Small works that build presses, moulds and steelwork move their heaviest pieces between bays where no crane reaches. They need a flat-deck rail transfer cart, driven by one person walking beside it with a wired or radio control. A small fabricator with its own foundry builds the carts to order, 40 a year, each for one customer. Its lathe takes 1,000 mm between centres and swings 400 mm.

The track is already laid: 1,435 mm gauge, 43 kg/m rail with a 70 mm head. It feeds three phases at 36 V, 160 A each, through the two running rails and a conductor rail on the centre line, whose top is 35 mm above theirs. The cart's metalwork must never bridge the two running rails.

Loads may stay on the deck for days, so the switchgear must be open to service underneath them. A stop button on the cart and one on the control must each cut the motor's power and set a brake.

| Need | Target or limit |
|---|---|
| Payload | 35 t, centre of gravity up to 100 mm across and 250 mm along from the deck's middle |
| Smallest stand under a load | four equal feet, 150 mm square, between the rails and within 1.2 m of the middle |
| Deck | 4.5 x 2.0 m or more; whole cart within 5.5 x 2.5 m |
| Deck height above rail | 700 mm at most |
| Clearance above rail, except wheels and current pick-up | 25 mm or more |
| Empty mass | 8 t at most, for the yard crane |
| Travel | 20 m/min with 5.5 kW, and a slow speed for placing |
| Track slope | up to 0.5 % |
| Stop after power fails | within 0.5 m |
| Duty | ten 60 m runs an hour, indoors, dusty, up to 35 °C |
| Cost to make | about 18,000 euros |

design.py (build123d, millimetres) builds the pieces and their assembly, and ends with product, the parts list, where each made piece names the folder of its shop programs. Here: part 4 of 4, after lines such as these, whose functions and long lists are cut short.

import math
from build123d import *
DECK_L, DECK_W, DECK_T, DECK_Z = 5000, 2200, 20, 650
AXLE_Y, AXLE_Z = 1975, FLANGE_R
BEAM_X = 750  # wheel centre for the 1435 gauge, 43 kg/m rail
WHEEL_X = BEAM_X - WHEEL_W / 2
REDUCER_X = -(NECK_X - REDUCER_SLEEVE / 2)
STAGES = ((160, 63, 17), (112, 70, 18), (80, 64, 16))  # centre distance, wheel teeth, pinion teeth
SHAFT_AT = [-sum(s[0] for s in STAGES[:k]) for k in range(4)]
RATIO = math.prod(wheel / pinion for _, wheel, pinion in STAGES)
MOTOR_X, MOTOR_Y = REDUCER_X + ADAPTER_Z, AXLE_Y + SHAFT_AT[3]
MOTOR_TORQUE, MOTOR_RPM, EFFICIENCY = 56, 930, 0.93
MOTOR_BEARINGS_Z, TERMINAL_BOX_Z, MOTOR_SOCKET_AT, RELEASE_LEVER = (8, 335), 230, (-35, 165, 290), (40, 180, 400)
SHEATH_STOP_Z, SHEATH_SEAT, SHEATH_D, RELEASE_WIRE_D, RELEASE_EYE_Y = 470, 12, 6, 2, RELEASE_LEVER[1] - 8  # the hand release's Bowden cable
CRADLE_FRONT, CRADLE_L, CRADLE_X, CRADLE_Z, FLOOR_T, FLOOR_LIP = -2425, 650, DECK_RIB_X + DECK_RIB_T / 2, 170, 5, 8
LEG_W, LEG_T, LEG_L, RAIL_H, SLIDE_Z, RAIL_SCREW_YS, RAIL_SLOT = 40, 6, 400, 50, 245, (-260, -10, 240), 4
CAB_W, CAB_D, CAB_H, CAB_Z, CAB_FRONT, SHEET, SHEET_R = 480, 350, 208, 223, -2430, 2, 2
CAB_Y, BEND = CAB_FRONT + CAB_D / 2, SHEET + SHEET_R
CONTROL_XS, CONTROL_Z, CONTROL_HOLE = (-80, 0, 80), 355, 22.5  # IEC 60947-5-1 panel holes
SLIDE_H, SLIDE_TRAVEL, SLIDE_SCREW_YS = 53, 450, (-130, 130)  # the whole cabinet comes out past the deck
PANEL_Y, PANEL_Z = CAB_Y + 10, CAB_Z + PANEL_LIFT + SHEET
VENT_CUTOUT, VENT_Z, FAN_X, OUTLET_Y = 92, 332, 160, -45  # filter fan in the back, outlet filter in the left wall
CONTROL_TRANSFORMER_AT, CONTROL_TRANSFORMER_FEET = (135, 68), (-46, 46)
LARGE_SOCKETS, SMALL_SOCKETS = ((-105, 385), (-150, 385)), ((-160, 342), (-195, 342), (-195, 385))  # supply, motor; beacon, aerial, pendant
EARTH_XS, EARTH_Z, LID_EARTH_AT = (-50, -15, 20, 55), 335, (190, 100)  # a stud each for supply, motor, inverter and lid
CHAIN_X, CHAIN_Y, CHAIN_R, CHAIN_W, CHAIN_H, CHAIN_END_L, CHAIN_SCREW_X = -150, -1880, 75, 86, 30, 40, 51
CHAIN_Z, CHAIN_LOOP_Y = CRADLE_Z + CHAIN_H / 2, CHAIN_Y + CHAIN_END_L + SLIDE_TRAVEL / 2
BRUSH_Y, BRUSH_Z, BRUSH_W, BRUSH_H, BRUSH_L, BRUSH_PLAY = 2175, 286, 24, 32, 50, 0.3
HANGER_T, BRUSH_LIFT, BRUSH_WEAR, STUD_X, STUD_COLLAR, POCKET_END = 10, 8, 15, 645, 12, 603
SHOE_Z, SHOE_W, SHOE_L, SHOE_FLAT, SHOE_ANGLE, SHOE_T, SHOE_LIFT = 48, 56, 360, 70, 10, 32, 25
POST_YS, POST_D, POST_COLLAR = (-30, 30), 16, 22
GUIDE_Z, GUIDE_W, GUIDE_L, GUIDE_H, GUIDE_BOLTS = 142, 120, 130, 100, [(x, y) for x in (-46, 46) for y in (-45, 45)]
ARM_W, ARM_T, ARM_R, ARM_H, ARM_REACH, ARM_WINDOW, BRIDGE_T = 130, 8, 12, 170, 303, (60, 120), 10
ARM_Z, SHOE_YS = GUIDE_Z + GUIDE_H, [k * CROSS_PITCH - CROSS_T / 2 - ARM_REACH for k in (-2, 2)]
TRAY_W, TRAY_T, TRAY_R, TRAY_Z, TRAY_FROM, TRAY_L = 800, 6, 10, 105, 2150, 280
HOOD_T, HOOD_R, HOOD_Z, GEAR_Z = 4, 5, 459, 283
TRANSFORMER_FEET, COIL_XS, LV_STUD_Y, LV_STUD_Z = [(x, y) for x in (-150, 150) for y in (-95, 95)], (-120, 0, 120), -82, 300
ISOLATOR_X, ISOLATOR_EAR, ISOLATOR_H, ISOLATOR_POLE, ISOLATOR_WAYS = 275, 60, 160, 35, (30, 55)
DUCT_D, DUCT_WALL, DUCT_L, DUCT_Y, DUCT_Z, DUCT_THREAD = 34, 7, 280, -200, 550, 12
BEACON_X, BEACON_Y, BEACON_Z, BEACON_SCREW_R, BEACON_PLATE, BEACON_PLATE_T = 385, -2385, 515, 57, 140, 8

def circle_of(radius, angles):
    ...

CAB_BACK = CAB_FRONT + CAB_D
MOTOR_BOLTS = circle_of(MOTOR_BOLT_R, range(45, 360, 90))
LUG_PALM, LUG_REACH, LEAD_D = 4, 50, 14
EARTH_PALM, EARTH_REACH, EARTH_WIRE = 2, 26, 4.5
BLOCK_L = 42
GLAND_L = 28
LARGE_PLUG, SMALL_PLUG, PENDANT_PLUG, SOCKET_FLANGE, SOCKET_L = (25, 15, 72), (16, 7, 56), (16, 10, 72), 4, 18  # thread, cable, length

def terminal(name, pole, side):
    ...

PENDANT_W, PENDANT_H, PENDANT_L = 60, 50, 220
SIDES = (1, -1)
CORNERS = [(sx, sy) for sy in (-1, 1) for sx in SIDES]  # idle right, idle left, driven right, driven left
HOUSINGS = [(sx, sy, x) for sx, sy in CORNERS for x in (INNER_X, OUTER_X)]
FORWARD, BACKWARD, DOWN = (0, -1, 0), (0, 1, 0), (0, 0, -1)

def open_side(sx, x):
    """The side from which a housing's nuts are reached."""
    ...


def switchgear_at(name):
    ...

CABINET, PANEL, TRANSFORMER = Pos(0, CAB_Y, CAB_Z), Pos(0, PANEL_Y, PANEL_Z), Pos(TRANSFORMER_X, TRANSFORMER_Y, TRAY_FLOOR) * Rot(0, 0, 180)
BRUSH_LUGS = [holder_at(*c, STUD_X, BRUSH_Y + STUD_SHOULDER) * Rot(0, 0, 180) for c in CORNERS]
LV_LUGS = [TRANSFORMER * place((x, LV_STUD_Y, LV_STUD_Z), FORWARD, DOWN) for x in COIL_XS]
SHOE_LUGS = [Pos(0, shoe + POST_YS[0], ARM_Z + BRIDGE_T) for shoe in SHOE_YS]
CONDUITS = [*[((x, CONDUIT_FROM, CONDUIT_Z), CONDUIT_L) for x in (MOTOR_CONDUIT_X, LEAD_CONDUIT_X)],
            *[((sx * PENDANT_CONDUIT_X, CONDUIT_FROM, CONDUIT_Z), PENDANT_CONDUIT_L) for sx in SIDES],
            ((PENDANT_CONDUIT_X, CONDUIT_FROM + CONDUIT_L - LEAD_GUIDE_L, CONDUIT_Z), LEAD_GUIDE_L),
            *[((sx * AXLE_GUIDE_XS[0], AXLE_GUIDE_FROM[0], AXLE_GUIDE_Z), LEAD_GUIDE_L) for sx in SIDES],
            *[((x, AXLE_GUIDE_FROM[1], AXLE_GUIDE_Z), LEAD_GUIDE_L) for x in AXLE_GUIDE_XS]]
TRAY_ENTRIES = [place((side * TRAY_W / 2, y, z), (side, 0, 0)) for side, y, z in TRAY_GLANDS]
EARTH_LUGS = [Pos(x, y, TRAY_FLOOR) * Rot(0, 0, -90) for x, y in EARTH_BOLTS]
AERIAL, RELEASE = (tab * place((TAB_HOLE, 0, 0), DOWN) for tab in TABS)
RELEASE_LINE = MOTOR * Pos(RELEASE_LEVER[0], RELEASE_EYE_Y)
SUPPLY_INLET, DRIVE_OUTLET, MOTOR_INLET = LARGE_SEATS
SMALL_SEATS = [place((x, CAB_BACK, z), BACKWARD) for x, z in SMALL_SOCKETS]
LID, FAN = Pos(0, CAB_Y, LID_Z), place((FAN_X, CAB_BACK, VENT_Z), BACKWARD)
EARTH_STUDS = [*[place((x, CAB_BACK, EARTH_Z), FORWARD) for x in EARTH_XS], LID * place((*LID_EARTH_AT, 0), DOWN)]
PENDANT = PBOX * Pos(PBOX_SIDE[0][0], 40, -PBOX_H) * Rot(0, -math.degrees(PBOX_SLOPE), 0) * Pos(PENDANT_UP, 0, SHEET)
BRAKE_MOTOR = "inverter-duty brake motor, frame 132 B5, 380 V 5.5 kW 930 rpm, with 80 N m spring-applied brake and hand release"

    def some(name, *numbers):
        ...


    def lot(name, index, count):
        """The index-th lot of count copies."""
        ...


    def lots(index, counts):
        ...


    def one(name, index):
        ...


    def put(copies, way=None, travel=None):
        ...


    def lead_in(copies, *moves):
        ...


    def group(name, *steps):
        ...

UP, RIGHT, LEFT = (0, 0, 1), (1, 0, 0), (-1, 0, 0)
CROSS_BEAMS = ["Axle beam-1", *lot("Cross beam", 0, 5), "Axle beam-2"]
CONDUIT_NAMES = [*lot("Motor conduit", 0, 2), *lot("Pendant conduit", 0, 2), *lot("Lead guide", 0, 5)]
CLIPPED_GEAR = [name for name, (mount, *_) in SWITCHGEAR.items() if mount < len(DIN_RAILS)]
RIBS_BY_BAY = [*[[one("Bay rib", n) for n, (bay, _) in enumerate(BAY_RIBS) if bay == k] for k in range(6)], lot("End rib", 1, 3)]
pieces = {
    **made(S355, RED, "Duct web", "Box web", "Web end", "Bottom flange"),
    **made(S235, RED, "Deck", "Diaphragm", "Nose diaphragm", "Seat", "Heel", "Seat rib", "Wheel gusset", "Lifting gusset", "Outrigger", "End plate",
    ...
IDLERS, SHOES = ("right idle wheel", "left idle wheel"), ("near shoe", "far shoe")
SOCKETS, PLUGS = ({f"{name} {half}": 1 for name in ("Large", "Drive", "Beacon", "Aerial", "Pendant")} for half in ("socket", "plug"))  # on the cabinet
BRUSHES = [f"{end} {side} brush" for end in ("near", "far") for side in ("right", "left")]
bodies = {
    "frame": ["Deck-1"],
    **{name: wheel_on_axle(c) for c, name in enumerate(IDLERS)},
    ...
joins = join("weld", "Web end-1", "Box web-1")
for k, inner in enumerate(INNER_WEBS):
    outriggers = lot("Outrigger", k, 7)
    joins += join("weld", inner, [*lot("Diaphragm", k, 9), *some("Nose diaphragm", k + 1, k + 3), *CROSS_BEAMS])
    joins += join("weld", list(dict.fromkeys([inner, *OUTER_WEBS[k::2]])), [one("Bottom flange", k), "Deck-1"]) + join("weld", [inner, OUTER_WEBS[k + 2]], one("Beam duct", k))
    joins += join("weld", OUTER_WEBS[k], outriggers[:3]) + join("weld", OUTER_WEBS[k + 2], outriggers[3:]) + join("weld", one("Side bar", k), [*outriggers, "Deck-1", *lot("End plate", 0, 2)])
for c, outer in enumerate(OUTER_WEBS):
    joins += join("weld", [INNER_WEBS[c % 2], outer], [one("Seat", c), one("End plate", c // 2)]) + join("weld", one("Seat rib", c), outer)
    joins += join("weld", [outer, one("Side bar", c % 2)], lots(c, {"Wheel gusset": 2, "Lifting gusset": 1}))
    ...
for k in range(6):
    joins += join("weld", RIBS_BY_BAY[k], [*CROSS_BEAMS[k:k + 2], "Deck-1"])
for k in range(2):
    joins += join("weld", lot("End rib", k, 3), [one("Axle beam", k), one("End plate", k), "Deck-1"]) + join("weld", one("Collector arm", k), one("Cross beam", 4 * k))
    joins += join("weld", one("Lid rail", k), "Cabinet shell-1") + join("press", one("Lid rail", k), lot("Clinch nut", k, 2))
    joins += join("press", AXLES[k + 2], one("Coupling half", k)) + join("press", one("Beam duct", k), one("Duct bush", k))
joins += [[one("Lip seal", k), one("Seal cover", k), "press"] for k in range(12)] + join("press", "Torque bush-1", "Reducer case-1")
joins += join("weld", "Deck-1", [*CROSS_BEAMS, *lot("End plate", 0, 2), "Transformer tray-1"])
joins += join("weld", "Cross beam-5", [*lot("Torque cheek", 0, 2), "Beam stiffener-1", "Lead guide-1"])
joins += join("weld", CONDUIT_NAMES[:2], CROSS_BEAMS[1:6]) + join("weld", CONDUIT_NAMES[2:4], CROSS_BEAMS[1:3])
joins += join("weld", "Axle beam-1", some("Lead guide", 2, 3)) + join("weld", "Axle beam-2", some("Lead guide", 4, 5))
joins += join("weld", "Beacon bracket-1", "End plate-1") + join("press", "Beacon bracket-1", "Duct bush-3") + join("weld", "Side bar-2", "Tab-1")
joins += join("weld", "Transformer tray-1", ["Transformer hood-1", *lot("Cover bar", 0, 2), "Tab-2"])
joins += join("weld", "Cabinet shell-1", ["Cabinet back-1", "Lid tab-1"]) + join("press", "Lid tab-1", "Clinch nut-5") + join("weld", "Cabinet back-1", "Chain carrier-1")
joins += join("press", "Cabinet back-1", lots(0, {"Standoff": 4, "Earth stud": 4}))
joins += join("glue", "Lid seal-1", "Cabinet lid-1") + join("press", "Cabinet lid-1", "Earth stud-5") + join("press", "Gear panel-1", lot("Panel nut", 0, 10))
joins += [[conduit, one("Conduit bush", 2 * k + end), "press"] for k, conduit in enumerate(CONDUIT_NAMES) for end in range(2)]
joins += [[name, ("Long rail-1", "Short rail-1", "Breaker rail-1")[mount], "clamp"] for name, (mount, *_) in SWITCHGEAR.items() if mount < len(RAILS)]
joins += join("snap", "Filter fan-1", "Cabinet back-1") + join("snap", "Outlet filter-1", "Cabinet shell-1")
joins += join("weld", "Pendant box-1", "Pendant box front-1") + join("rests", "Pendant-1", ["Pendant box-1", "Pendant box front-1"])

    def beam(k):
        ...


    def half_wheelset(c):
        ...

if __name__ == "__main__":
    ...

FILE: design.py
    def driven_wheelset():
        motor = [name for kind in pieces if pieces[kind].get("bought") == BRAKE_MOTOR for name in lot(kind, 0, 2 if "ring" in kind else 1)]
        motor_bolts = [lead_in(one("Motor bolt", n), (35, 0, 0), (0, x, y), (0, 0, 2 * y)) for n, (x, y) in enumerate(MOTOR_BOLTS)]
        coupling = [lead_in(lot(name, half, 3), (out, 0, 0), (0, 100 * (2 * half - 1), 0), (0, 0, -350)) for name, out in (("Coupling bolt", 53), ("Coupling nut", -20)) for half in range(2)]
        return group("driven wheelset", put("@half wheelset 4"), put("@half wheelset 3", RIGHT, 50), *coupling,
                     lead_in(motor, (100, 0, 0), (0, 0, -450)), *motor_bolts, lead_in("Large socket-2", (20, 0, 0), (0, 0, 150)))

    def by_open_side(name):
        return [put([one(name, n) for n, (sx, _, x) in enumerate(HOUSINGS) if open_side(sx, x) == side], (side, 0, 0), 60) for side in SIDES]

    def brush_holder(c):
        return [put(lot(name, c, count), (0, CORNERS[c][1], 0), travel) for name, count, travel in (
            ("Brush holder", 1, 60), ("Fixing washer", 2, 30), ("Fixing screw", 2, 55), ("Brush", 1, 40), ("Brush spring", 1, 40), ("Brush cover", 1, 50),
            ("Holder washer", 4, 20), ("Holder screw", 4, 65), ("Cable lug", 1, 25), ("Lug nut", 1, 25))]

    def collector(k):
        return [group(f"collector {k + 1}", put(one("Collector shoe", k)), put(one("Wear block", k), DOWN, 30), put(lot("Block screw", k, 2), UP, 30), put(lot("Collector post", k, 2), UP, 20),
                      put(lot("Shoe spring", k, 2), UP, 200), put(one("Collector guide", k), UP, 140), put(one("Collector bridge", k), UP, 30), put(one("Post nut", 2 * k + 1), UP, 25)),
                put(f"@collector {k + 1}", DOWN, 240), put(lot("Guide washer", k, 4), DOWN, 60), put(lot("Guide screw", k, 4), DOWN, 120),
                *[lead_in(name, (0, 0, 30), (120, 0, 0), (0, 0, -300)) for name in (one("Shoe lug", k), one("Post nut", 2 * k))]]

    def from_below(copies, way):
        return lead_in(copies, way, (0, 0, -600))

    order = [
        beam(1), beam(0), put("@main beam 2"), put("End plate-1", FORWARD, 50), put(lot("End rib", 0, 3), BACKWARD, 50),
        *[step for name, ribs in zip(CROSS_BEAMS, RIBS_BY_BAY) for step in (put(name, UP, 400), put(ribs, BACKWARD, 120))],
        put("Beam stiffener-1", BACKWARD, 100), put("@main beam 1", RIGHT, 100),
        put("End plate-2", BACKWARD, 50), put("Side bar-1", RIGHT, 50), put("Side bar-2", LEFT, 50), put("Deck-1", UP, 50),
        put("Beacon bracket-1", DOWN, 400), put(lot("Cradle leg", 0, 4), DOWN, 500), put(lot("Cradle rail", 0, 2), DOWN, 120), put("Cradle floor-1", DOWN, 50),
        put([*lots(0, {"Brush hanger": 4, "Torque cheek": 2, "Collector arm": 2, "Tab": 1}), *CONDUIT_NAMES], DOWN, 500),
        put("Transformer tray-1", DOWN, 600), put("Transformer hood-1", BACKWARD, 380), put(lot("Cover bar", 0, 2), BACKWARD, 100), put("Tab-2", DOWN, 250), *by_open_side("Leg nut"),

        put(lot("Conduit bush", 0, 2 * len(CONDUITS))[::2], FORWARD, 20), put(lot("Conduit bush", 0, 2 * len(CONDUITS))[1::2], BACKWARD, 20),
        from_below("Duct bush-1", (-130, 0, 0)), from_below("Duct bush-2", (130, 0, 0)), lead_in("Duct bush-3", (0, 0, 20), (0, 120, 0), (0, 0, -600)),
        lead_in("Large gland-5", (50, 0, 0), (0, -30, 0), (0, 0, -600)),
        from_below(some("Large gland", 1, 2, 3, 4, 6, 8), (50, 0, 0)), from_below(["Large gland-7", "Aerial gland-1"], (-50, 0, 0)),
        put("Aerial-1", DOWN, 400), lead_in("Small gland nut-4", (0, 0, 15), (60, 0, 0), (0, 0, -600)), put("Release handle-1", BACKWARD, 150), from_below("Small gland nut-5", (0, -40, 0)),
        *[step for c in range(4) for step in half_wheelset(c)], driven_wheelset(), put("@half wheelset 1", DOWN, 480), put("@half wheelset 2", DOWN, 480), put("@driven wheelset", DOWN, 480),
        *by_open_side("Housing nut"), put(lot("Housing bolt", 0, 8), DOWN, 110), put(lot("Leg bolt", 0, 4), FORWARD, 100), put(lot("Leg bolt", 1, 4), BACKWARD, 100),
        from_below("Torque pin-1", (120, 0, 0)), from_below("Torque washer-1", (-35, 0, 0)), from_below("Torque nut-1", (-35, 0, 0)),
        lead_in("Large plug-2", (20, 0, 0), (0, -200, 0), (0, 60, 0), (0, 0, -450)),
        put(["Isolator-1", "Breaker rail-1"], BACKWARD, 380), put(lots(0, {"Isolator screw": 2, "Breaker screw": 2}), BACKWARD, 380), lead_in("Main breaker-1", (-105, 0, 0), (0, 380, 0)),
        put(["Transformer core-1", *lot("Transformer coil", 0, 3), "Terminal board-1"], BACKWARD, 380), put(lot("Transformer bolt", 0, 4), DOWN, 80),
        put(some("Cable lug", 5, 6, 7), BACKWARD, 150), put(lot("Lug bolt", 0, 3), BACKWARD, 170), *[lead_in(lot(name, 0, 3), (0, 0, 20), (0, 150, 0)) for name in ("Earth lug", "Earth bolt")],
        group("transformer cover", put("Transformer cover-1"), put("Isolator handle-1", BACKWARD, 25), put("Isolator nut-1", FORWARD, 25)),
        put("@transformer cover", BACKWARD, 100), put(lot("Tray screw", 0, 4), BACKWARD, 100),
        *collector(0), *collector(1), *[step for c in range(4) for step in brush_holder(c)],
        put(["Beacon base-1", "Beacon dome-1"], DOWN, 400), put(lot("Beacon screw", 0, 3), DOWN, 20),
        *[lead_in(copies, (0, 0, 15), (0, -700, 0)) for copies in ("Chain end-2", lot("Chain screw", 1, 2))],
        group("gear panel", put("Gear panel-1"), put(lot("Panel nut", 0, 10), DOWN, 10), put(["Long rail-1", "Short rail-1", "Control transformer-1", "Inverter-1"], UP, 20),
              put(some("Panel screw", *range(5, 15)), UP, 15), *[put(name, LEFT, 300) for name in reversed(CLIPPED_GEAR)]),
        *[group(f"lid rail {k + 1}", put(rail), put(nuts, DOWN, 10)) for k, (rail, nuts) in enumerate((("Lid rail-1", lot("Clinch nut", 0, 2)), ("Lid rail-2", lot("Clinch nut", 1, 2)), ("Lid tab-1", "Clinch nut-5")))],
        group("lid", put("Cabinet lid-1"), put("Earth stud-5", UP, 25), put("Earth nut-5", DOWN, 25), put("Lid seal-1", DOWN, 30)),
        group("cabinet", put("Cabinet back-1"), put(lot("Standoff", 0, 4), DOWN, 15), put(lot("Earth stud", 0, 4), BACKWARD, 25), put("Cabinet shell-1", FORWARD, 370), put("Chain carrier-1", BACKWARD, 30),
              put("@lid rail 1", UP, 50), put("@lid rail 2", UP, 50), put("@lid rail 3", UP, 50), put(lot("Earth nut", 0, 4), FORWARD, 25),
              put(["Slide outer-1", "Slide inner-1", "Slide lever-1"], RIGHT, 30), lead_in(lot("Slide screw", 0, 2), (-50, 0, 0), (0, 0, 200)),
              put(["Slide outer-2", "Slide inner-2"], LEFT, 30), lead_in(lot("Slide screw", 1, 2), (50, 0, 0), (0, 0, 200)), put("Handle-1", FORWARD, 20), put(lot("Handle screw", 0, 2), BACKWARD, 15),
              put(lot("Legend tag", 0, 3), FORWARD, 10), put(["Pilot lamp-1", "Selector-1", "Stop button-1"], FORWARD, 25), lead_in(lot("Contact block", 0, 3), (0, 60, 0), (0, 0, 120)),
              put("@gear panel", UP, 220), put(lot("Panel screw", 0, 4), UP, 15), put("Filter fan-1", BACKWARD, 60), put("Outlet filter-1", LEFT, 30),
              put(lots(0, SOCKETS), BACKWARD, 20), put(lots(0, {"Large gland nut": 2, "Small gland nut": 3}), FORWARD, 15),
              put(lots(0, PLUGS), BACKWARD, 30), put("Chain end-1", UP, 20), put(lot("Chain screw", 0, 2), UP, 20),
              put("@lid", UP, 40), put(lot("Lid washer", 0, 5), UP, 10), put(lot("Lid screw", 0, 5), UP, 15)),
        put("@cabinet", FORWARD, 760),
        *[step for k, sx in enumerate(SIDES) for step in (lead_in(lot("Rail screw", k, 3), (80 * sx, 0, 0), (0, 0, -250)), lead_in(one("Shim", k), (0, 0, 60), (70 * sx, 0, 0), (0, 0, -400)))],
        group("pendant box", put("Pendant box-1"), put("Pendant box front-1", RIGHT, 150)), put("@pendant box", RIGHT, 100),
        lead_in(lot("Box bolt", 0, 2), (30, 0, 0), (0, 0, 60), (250, 0, 0)), lead_in("Pendant-1", (20, 0, 20), (0, 0, 180), (250, 0, 0))]

    # Supply rails
    #   36 V three-phase, 160 A, from the floor cabinet that feeds the track: each running rail > two wheel rims > two brushes, third rail > two shoes;
    #     six flexible 50 mm2 leads, two a phase > isolator 160 A, which takes a padlock and holds the cover shut > transformer.
    #   380 V three-phase, 15 A: transformer > main breaker B20 with residual-current trip, in the same box > 4 x 4 mm2 cable > line contactor > 7.5 kW inverter.
    #   36 V control, 100 VA: ahead of the line contactor > control breaker C2 > control transformer, fused; 1.5 mm2 wires before it and 1 mm2 after.
    #   170 V DC, 0.6 A: line contactor > two poles of the brake contactor > rectifier > its third pole, which cuts the DC side for a quick stop.
    #   24 V DC: the inverter's own, for its inputs.
    #   Earth: star point, core and supply cable each have a bolt in the transformer box; supply, motor, inverter and lid each have a stud in the cabinet.
    # Loads and inputs
    #   Motor, 13 A, 25.5 A at peak: inverter, by a screened 4 x 2.5 + 2 x 1 mm2 cable with a plug at each end; its fan sits on its shaft.
    #   Brake: two cores of the motor's cable. The inverter's relay pulls the brake contactor in once the motor holds torque, and drops it at standstill.
    #     Without power, the handle at the far end frees the brake by a Bowden cable.
    #   Stop: the cabinet's button, the pendant's button, the selector and, with the selector at radio, the receiver's stop relay lie in series with
    #     both contactors' coils; that relay drops at the handset's stop and when its signal fails.
    #   Start: the pendant's button or the receiver's start relay pulls the line contactor in, and its auxiliary holds it; the receiver is always fed.
    #   Travel: the selector's second pole feeds the pendant's hold-to-run buttons (8 x 0.75 mm2) or the receiver's relays: forward, reverse, fast.
    #   Pilot lamp: control supply. Beacon: the brake contactor's auxiliary, so that it warns while the cart moves, by a 2 x 0.75 mm2 cable. There is no encoder or sensor.
    #   Cabinet fan: runs with the line contactor; its 25 m3/h keep the cabinet within 15 K of the room at the motor's full load.
    def cable(diameter, finish, *points):
        """Points are (body, place) or (body, place, heading); without a heading the cable runs smoothly on."""
        spots = [Vector(point[1]) for point in points]
        smooth = [(b - here).normalized() + (here - a).normalized() if 0 < k < len(spots) - 1 else None
                  for k, (a, here, b) in enumerate(zip(spots[:1] + spots, spots, spots[1:] + spots[-1:]))]
        return {"d": diameter, "finish": finish, "through": [
            [point[0], [round(v, 1) for v in spot], [round(v, 3) for v in Vector(point[2] if point[2:] else way).normalized()]]
            for point, spot, way in zip(points, spots, smooth)]}

    def fixed(*spots):
        return [("frame", spot) for spot in spots]

    def through(number, dx=0, dz=0, way=1):
        (x, y, z), length = CONDUITS[number]
        return [("frame", (x + dx, end, z + dz), (0, way, 0)) for end in (y - 10, y + length + 10)[::way]]

    def through_duct(k):
        return [("frame", (SIDES[k] * x, DUCT_Y, DUCT_Z), (SIDES[k], 0, 0)) for x in (BEAM_X - DUCT_L / 2 - 5, BEAM_X + DUCT_L / 2 + GLAND_L)]

    def into_box(number):
        return [("frame", (TRAY_ENTRIES[number] * Pos(0, 0, z)).position, -Plane(TRAY_ENTRIES[number]).z_dir) for z in (GLAND_L, -9)]

    def barrel(body, lug, way=1, reach=LUG_REACH, diameter=LEAD_D):
        mouth = (lug * Pos(reach, 0, diameter / 2 + 1)).position
        return body, mouth, Plane(lug).x_dir * way

    def on_seat(body, seat, z, way=1):
        return body, (seat * Pos(0, 0, z)).position, Plane(seat).z_dir * way

    def tunnel(pole, end, way):
        """A terminal of the isolator; the current runs down through it."""
        return [("frame", (ISOLATOR_X + pole * ISOLATOR_POLE, TRAY_FROM + HOOD_T + ISOLATOR_WAYS[way], GEAR_Z + end * ISOLATOR_H / 2 - z), DOWN) for z in (5 * end - 5, 5 * end + 5)]

    def chain_run(dx):
        x, end, top = CHAIN_X + dx, CHAIN_Y + CHAIN_END_L / 2, CHAIN_Z + 2 * CHAIN_R
        return [("drawer", (x, end, top), BACKWARD), ("frame", (x, CHAIN_LOOP_Y, top), BACKWARD), ("frame", (x, CHAIN_LOOP_Y + CHAIN_R, CHAIN_Z + CHAIN_R), DOWN),
                ("frame", (x, CHAIN_LOOP_Y, CHAIN_Z), FORWARD), ("frame", (x, end, CHAIN_Z), FORWARD)]

    def trailing(seat, length, dx, turn):
        """From a plug through the energy chain, then round on the cradle's floor, where it is tied, to x = turn."""
        x, start = CHAIN_X + dx, CHAIN_Y - CHAIN_END_L / 2
        return [on_seat("drawer", seat, length - 20), on_seat("drawer", seat, length), ("drawer", (x, start, CHAIN_Z + 2 * CHAIN_R), BACKWARD), *chain_run(dx),
                ("frame", (x, start, CHAIN_Z), FORWARD), ("frame", ((x + turn) / 2, start - abs(turn - x) / 2, CHAIN_Z), (turn - x, 0, 0)),
                *[("frame", (turn, y, CHAIN_Z), BACKWARD) for y in (start, CRADLE_FRONT + CRADLE_L)]]

    def screw(name, pole, side):
        return (switchgear_at(name) * Pos(terminal(name, pole, side))).position

    RUBBER, EARTH, PHASES = "black rubber", "#7fae2a plastic", ("brown", "black", "grey")
    LARGE_L, SMALL_L, SHEATH_END, LEAD_CROSSING_Y = LARGE_PLUG[2], SMALL_PLUG[2], (200, 2180, 140), -1420
    cables = [
        cable(LEAD_D, RUBBER, barrel(SHOES[0], SHOE_LUGS[0]), *fixed((300, -1625, 290), (490, -1530, 260)), *through(1, -8, -5), *fixed((537, 1660, 320)), *through(8, -7.5, 7.5), *into_box(1), *tunnel(1, 1, 1)),
        cable(LEAD_D, RUBBER, barrel(SHOES[1], SHOE_LUGS[1]), *fixed((290, 970, 295), (440, 1080, 295)), *through(4), *fixed((505, 1680, 305)), *through(8, -7.5, -7.5), *into_box(0), *tunnel(1, 1, 0)),
        cable(LEAD_D, RUBBER, barrel(BRUSHES[0], BRUSH_LUGS[0]), *fixed((505, -2160, 330)), *through(5, 8), *fixed((545, -1600, 315)), *through(1, 8, -5), *fixed((562, 1660, 308)), *through(8, 7.5, -7.5),
              *into_box(2), *fixed((305, 2265, 425)), *tunnel(0, 1, 1)),
        # The far brushes' leads hang in a bight before their glands, so that the brushes can follow their wear
        cable(LEAD_D, RUBBER, barrel(BRUSHES[2], BRUSH_LUGS[2]), *fixed((525, 2245, 285), (475, 2335, 400)),
              *into_box(3), *fixed((290, 2315, 434), (262, 2230, 436)), *tunnel(0, 1, 0)),
        # The near left lead crosses on the collector arm, where it is tied, so that all three phases share one steel conduit and their fields cancel
        cable(LEAD_D, RUBBER, barrel(BRUSHES[1], BRUSH_LUGS[1]), *fixed((-500, -2160, 330)), *through(6), *fixed((-380, -1540, 320)),
              *[("frame", (x, LEAD_CROSSING_Y, ARM_Z + ARM_T + LEAD_D / 2), RIGHT) for x in (-ARM_W / 2, ARM_W / 2)], ("frame", (450, -1460, 290), RIGHT),
              *through(1, 0, 9), *fixed((553, 1660, 335)), *through(8, 7.5, 7.5), *fixed((555, 2310, 430)),
              *into_box(4), *fixed((260, 2350, 418)), ("frame", (240, 2265, 420), FORWARD), *tunnel(-1, 1, 1)),
        cable(LEAD_D, RUBBER, barrel(BRUSHES[3], BRUSH_LUGS[3]), *fixed((-500, 2340, 290), (-520, 2320, 420)),
              *into_box(6), *fixed((20, 2187, 385)), ("frame", (175, 2184, 415), RIGHT), *tunnel(-1, 1, 0)),
        *[cable(LEAD_D, RUBBER, *tunnel(pole, -1, 1), *fixed(*way), barrel("frame", lug, -1)) for pole, lug, way in zip((-1, 0, 1), LV_LUGS, (
            ((205, 2265, 138), (40, 2368, 190)), ((240, 2275, 132), (50, 2385, 160), (-120, 2385, 215)), ((280, 2280, 130), (190, 2385, 142), (40, 2408, 145), (-220, 2400, 195))))],
        cable(15, RUBBER, *trailing(SUPPLY_INLET, LARGE_L, 22, 132), *fixed((265, -1560, 210)), *through(0, 0, -8), *fixed((450, 1680, 300)), *through(7, 8),
              *fixed((520, 2165, 330), (515, 2188, 205)), *into_box(5), ("frame", SHEATH_END, LEFT)),
        cable(15, RUBBER, *trailing(DRIVE_OUTLET, LARGE_L, 4, 150), *fixed((275, -1575, 226)), *through(0, 0, 8), *fixed((412, 1535, 300), (375, 1582, 385)),
              *[on_seat("frame", MOTOR_INLET, z, -1) for z in (LARGE_L, LARGE_L - 20)]),
        cable(PENDANT_PLUG[1], RUBBER, *trailing(SMALL_SEATS[2], PENDANT_PLUG[2], -11, 165), *fixed((320, -1575, 215)), *through(2), *fixed((500, -380, 330), (490, -240, 490)), *through_duct(0),
              *fixed((966, -200, 500), (930, -215, 425), (903, -275, 380), (900, -360, 378), (905, -440, 376), (930, -490, 352), (980, -490, 350), (995, -435, 374),
                     (975, -370, 390), (925, -345, 385), (900, -375, 340), (935, -410, 312), (985, -395, 335), (985, -345, 375), (950, -275, 375), (920, -265, 325)),
              ("frame", (912, -360, 304), FORWARD), ("frame", (916, -406, 259), DOWN), ("frame", (PENDANT * Pos(0, -PENDANT_L / 2 - 22, PENDANT_H / 2)).position, BACKWARD)),
        cable(7, RUBBER, *trailing(SMALL_SEATS[0], SMALL_L, -22, 176), *fixed((270, -1685, 235), (410, -1710, 350)), *through(5, -10, 0, -1), *fixed((420, -2200, 500), (388, -2335, 590)),
              *[("frame", (BEACON_X, BEACON_Y, z), DOWN) for z in (BEACON_Z + BEACON_PLATE_T + 8, BEACON_Z)]),
        cable(5, RUBBER, *trailing(SMALL_SEATS[1], SMALL_L, -30, -230), *fixed((-350, -1570, 215)), *through(3), *fixed((-500, -380, 330), (-490, -240, 490)), *through_duct(1), on_seat("frame", AERIAL, -9)),
        cable(SHEATH_D, RUBBER, on_seat("frame", RELEASE, -30, -1), *fixed((455, 2220, 315)), *through(7, -10, 0, -1), *fixed((440, 1720, 402)),
              *[on_seat("frame", RELEASE_LINE, z, -1) for z in (SHEATH_STOP_Z + SHEATH_SEAT, SHEATH_STOP_Z)]),  # the brake's Bowden cable: sheath, and wire to the lever
        cable(RELEASE_WIRE_D, "steel", *[on_seat("frame", RELEASE_LINE, z, -1) for z in (SHEATH_STOP_Z, RELEASE_LEVER[2] + 4)]),
        *[cable(8, "black plastic", *chain_run(side * (CHAIN_W - 8) / 2)) for side in SIDES],
        *[cable(3.5, f"{colour} plastic", ("frame", (TRANSFORMER * Pos(-240, 12 * phase - 80, LV_STUD_Z)).position, RIGHT), ("frame", screw("Main breaker-1", 2 - phase, 1), FORWARD)) for phase, colour in enumerate(PHASES)],
        *[cable(3.5, f"{colour} plastic", ("frame", screw("Main breaker-1", 2 - phase, -1), BACKWARD), *fixed((150 - 16 * phase, 2235, 195 - 8 * phase)), ("frame", SHEATH_END, RIGHT)) for phase, colour in enumerate(PHASES)],
        *[cable(EARTH_WIRE, EARTH, barrel("frame", lug, 1, EARTH_REACH, EARTH_WIRE), *fixed(bight), ("frame", end, way)) for lug, (bight, end, way) in zip(EARTH_LUGS, (
            ((75, 2320, 240), (TRANSFORMER * Pos(-215, -68, 270)).position, UP), ((110, 2322, 128), (TRANSFORMER * Pos(-180, -40, 30)).position, LEFT), ((160, 2240, 124), SHEATH_END, RIGHT)))]]

    def strip(pole, side=-1):
        return screw("Terminal strip-1", pole, side)

    def winding(side, end):
        return (PANEL * Pos(*CONTROL_TRANSFORMER_AT) * Pos(14 * end, 30 * side, 76)).position

    def block(number, end, pole=0):
        return Vector(CONTROL_XS[number] + 10 * end, CAB_FRONT + BLOCK_L - 4 - 14 * pole, CONTROL_Z + 18)

    def wire(diameter, colour, start, end, height):
        """An arch from one terminal to another."""
        way = Vector(end.X - start.X, end.Y - start.Y, 0)
        step, top = way.normalized() * min(22, way.length / 2), max(PANEL_Z + height, start.Z + 22, end.Z + 22)
        crown = [(spot.X, spot.Y, top) for spot in ((start + step, end - step) if way.length > 54 else ((start + end) / 2,))]
        return cable(diameter, f"{colour} plastic", ("drawer", start, UP), *[("drawer", spot, way) for spot in crown], ("drawer", end, DOWN))

    def cores(diameter, colour, socket_at, ends):
        """From a socket to the terminals."""
        x, z = socket_at
        return [cable(diameter, f"{colour} plastic", ("drawer", (x + dx, CAB_BACK - 9, z + dz), FORWARD), ("drawer", end, DOWN))
                for end, (dx, dz) in zip(ends, circle_of(1.5 * diameter, [180 - k * 360 / len(ends) for k in range(len(ends))]))]

    def field(*poles):
        return [strip(pole, 1) for pole in poles]

    # Terminal strip: 0 to 2 supply, 3 to 5 motor, 6 and 7 pendant stop, 8 and 9 pendant start, 10 to 13 pendant common, forward, reverse and fast, 14 and 15 brake, 16 and 17 beacon
    LINE, BRAKE, INVERTER, RECTIFIER, RADIO = *lot("Contactor", 0, 2), "Inverter-1", "Brake rectifier-1", "Radio receiver-1"
    COIL, AUXILIARY, OVER_INVERTER = 4, 3, 162
    cables += [*cores(3.5, "black", LARGE_SOCKETS[0], field(0, 1, 2)), *cores(3, "black", LARGE_SOCKETS[1], field(3, 4, 5)), *cores(2.2, "black", LARGE_SOCKETS[1], field(14, 15)),
               *cores(2.2, "red", SMALL_SOCKETS[2], field(*range(6, 14))), *cores(2, "red", SMALL_SOCKETS[0], field(16, 17)), *cores(2.8, "black", SMALL_SOCKETS[1], [screw(RADIO, 5, 1)])]
    studs = [on_seat("drawer", stud, 16, -1) for stud in EARTH_STUDS]
    cables += [cable(3, EARTH, ("drawer", (x, CAB_BACK - 9, z - 7), FORWARD), ("drawer", ((x + stud[1].X) / 2, CAB_BACK - bow, EARTH_Z + 20)), stud)
               for (x, z), stud, bow in zip(LARGE_SOCKETS, studs, (42, 56))]
    cables.append(cable(3, EARTH, ("drawer", screw(INVERTER, 6, 1), UP), ("drawer", (90, CAB_BACK - 110, EARTH_Z + 35)), studs[2]))
    cables.append(cable(3, EARTH, (*studs[3][:2], FORWARD), ("drawer", (150, CAB_Y + 90, EARTH_Z)), ("drawer", (215, CAB_Y - 20, EARTH_Z + 15)),
                        ("drawer", (205, CAB_Y + 60, EARTH_Z + 45)), studs[4]))  # with slack to lift the lid off
    for phase, colour in enumerate(PHASES):
        cables += [wire(3.5, colour, start, end, height + 5 * phase) for start, end, height in (
            (strip(phase), screw(LINE, phase, 1), 104), (screw(LINE, phase, -1), screw(INVERTER, phase, -1), 132), (screw(INVERTER, phase, 1), strip(3 + phase), 132))]
    for line in range(2):
        cables += [wire(2.8, "black", start, end, height + 4 * line) for start, end, height in (
            (screw(LINE, line, 1), screw("Control breaker-1", line, 1), 88), (screw("Control breaker-1", line, -1), winding(-1, 2 * line - 1), OVER_INVERTER),
            (screw(LINE, line, -1), screw(BRAKE, line, -1), 88), (screw(BRAKE, line, 1), screw(RECTIFIER, line, 1), 88))]
    cables += [wire(2.8, "black", start, end, height) for start, end, height in (
        (screw(RECTIFIER, 0, -1), screw(BRAKE, 2, 1), 96), (screw(BRAKE, 2, -1), strip(14), 110), (screw(RECTIFIER, 1, -1), strip(15), 122))]
    live, neutral, armed, held = winding(1, 1), winding(1, -1), screw(LINE, AUXILIARY, -1), screw(LINE, COIL, -1)
    fan_terminals = [(FAN * Pos(x, -VENT_CUTOUT / 2, -38)).position for x in (-30, -22)]
    cables += [wire(2.2, colour, start, end, OVER_INVERTER + 2.5 * (k % 12)) for k, (colour, start, end) in enumerate((
        # stop chain: cabinet button, pendant button, selector, and at radio the receiver's stop relay
        ("red", live, block(2, -1)), ("red", block(2, 1), strip(6)), ("red", strip(7), block(1, 0)),
        ("red", block(1, -1), armed), ("red", block(1, 1), screw(RADIO, 2, -1)), ("red", screw(RADIO, 3, -1), armed),
        # start by pendant or receiver, and self-hold
        ("red", armed, strip(8)), ("red", strip(9), held), ("red", armed, screw(RADIO, 4, -1)), ("red", screw(RADIO, 5, -1), held), ("red", screw(LINE, AUXILIARY, 1), held),
        # brake contactor through the inverter's relay; beacon, pilot lamp, receiver and fan
        ("red", held, screw(INVERTER, 3, -1)), ("red", screw(INVERTER, 4, -1), screw(BRAKE, COIL, -1)),
        ("red", live, screw(BRAKE, AUXILIARY, -1)), ("red", screw(BRAKE, AUXILIARY, 1), strip(16)), ("red", live, block(0, -1)), ("red", live, screw(RADIO, 0, -1)),
        ("blue", block(0, 1), neutral), ("blue", neutral, screw(BRAKE, COIL, 1)), ("blue", screw(BRAKE, COIL, 1), screw(LINE, COIL, 1)),
        ("blue", neutral, screw(RADIO, 1, -1)), ("blue", screw(RADIO, 1, -1), strip(17)),
        ("red", held, fan_terminals[0]), ("blue", neutral, fan_terminals[1]),
        # the inverter's 24 V through the selector; forward, reverse and fast
        ("white", screw(INVERTER, 5, -1), block(1, 0, 1)), ("white", block(1, -1, 1), strip(10)), ("white", block(1, 1, 1), screw(RADIO, 0, 1)),
        *[("white", source, screw(INVERTER, 3 + k, 1)) for k in range(3) for source in (strip(11 + k), screw(RADIO, 1 + k, 1))]))]

    def hinge(name, body, y, x=0):
        return {"name": name, "type": "hinge", "on": "frame", "moves": body, "at": [x, y, AXLE_Z], "axis": [1, 0, 0]}

    SHAFTS = [("drive axle", "Output wheel-1"), ("third shaft", "Third shaft-1"), ("second shaft", "Second shaft-1"), ("motor shaft", "Input pinion-1")]
    AXLE_TORQUE = round(MOTOR_TORQUE * RATIO * EFFICIENCY, -1)
    PAYLOAD = 35000

    product = {
        "name": "35 t low-voltage rail transfer cart",
        "yearly": 40,
        "pieces": pieces,
        "bodies": bodies,
        "joins": joins,
        "joints": [
            *[hinge(name, name, -AXLE_Y, sx * BEAM_X) for name, sx in zip(IDLERS, SIDES)], hinge("drive axle", "driven wheelset", AXLE_Y),
            hinge("third shaft", "third shaft", AXLE_Y + SHAFT_AT[1], REDUCER_X), hinge("second shaft", "second shaft", AXLE_Y + SHAFT_AT[2], REDUCER_X),
            hinge("motor shaft", "rotor", MOTOR_Y),
            {"name": "drawer", "type": "slide", "on": "frame", "moves": "drawer", "at": [0, CAB_Y, SLIDE_Z], "axis": [0, -1, 0], "range": [0, SLIDE_TRAVEL],
             "holds_by": ["Slide inner-1", "Slide outer-1"]},  # the right slide locks at both ends and its lever frees it; the latch is drawn fixed
            *[{"name": name, "type": "slide", "on": "frame", "moves": name, "at": [sx * STUD_X, sy * BRUSH_Y, BRUSH_Z], "axis": [-sx, 0, 0], "range": [0, BRUSH_LIFT]}
              for name, (sx, sy) in zip(BRUSHES, CORNERS)],
            *[{"name": name, "type": "slide", "on": "frame", "moves": name, "at": [0, y, GUIDE_Z], "axis": [0, 0, 1], "range": [0, SHOE_LIFT]} for name, y in zip(SHOES, SHOE_YS)]],
        "stops": [
            *[{"joint": "drawer", "at": end, "between": ["Slide inner-1", "Slide outer-1"]} for end in (0, SLIDE_TRAVEL)],
            *[{"joint": name, "at": end, "between": [one("Brush", c), one(other, c)]} for c, name in enumerate(BRUSHES) for end, other in ((0, "Wheel"), (BRUSH_LIFT, "Brush cover"))],
            *[{"joint": name, "at": end, "between": [copy, one("Collector guide", k)]} for k, name in enumerate(SHOES)
              for end, copy in ((0, one("Collector bridge", k)), (SHOE_LIFT, one("Collector post", 2 * k)))]],
        "couples": [{"follows": fast[0], "drive": slow[0], "ratio": -wheel / pinion, "between": [fast[1], slow[1]], "unit": True}
                    for slow, fast, (_, wheel, pinion) in zip(SHAFTS, SHAFTS[1:], STAGES)],
        "springs": [
            *[{"copy": one("Brush spring", c), "from": ["frame", [sx * POCKET_END, sy * BRUSH_Y, BRUSH_Z]], "to": [name, [sx * (WHEEL_X - BRUSH_L), sy * BRUSH_Y, BRUSH_Z]]}
              for c, (name, (sx, sy)) in enumerate(zip(BRUSHES, CORNERS))],
            *[{"copy": one("Shoe spring", 2 * k + n), "from": [name, [0, shoe + y, SHOE_Z + SHOE_T]], "to": ["frame", [0, shoe + y, GUIDE_Z]]}
              for k, (name, shoe) in enumerate(zip(SHOES, SHOE_YS)) for n, y in enumerate(POST_YS)]],
        "drives": [{"joint": "drive axle", "by": ["Motor stator-1", "Motor rotor-1"], "rated": AXLE_TORQUE, "peak": 2 * AXLE_TORQUE, "speed": round(6 * MOTOR_RPM / RATIO), "brake": True}],
        "rolls": {"along": [0, 1, 0], "wheels": [*[[name, one("Wheel", c)] for c, name in enumerate(IDLERS)], ["drive axle", "Wheel-3"]], "driven_by": "drive axle"},
        "tools": [{"on": "Deck-1", "at": [0, 0, DECK_Z], "payload_kg": PAYLOAD}],
        "carries": [{"on": ["Deck-1"], "newtons": round(PAYLOAD * 9.81, -3)}],
        "cables": cables,
        "order": order,
        "show": [{"move": {"drive axle": 240}, "seconds": 2.5}, {"move": {"drive axle": 0}, "seconds": 2.5},
                 {"move": {"drawer": SLIDE_TRAVEL}, "seconds": 1}, {"move": {"drawer": 0}, "seconds": 1}],
        "spec": {"size": [DECK_L, DECK_W, DECK_Z], "grams": 7_200_000, "volts": 36, "watts": 5500}}
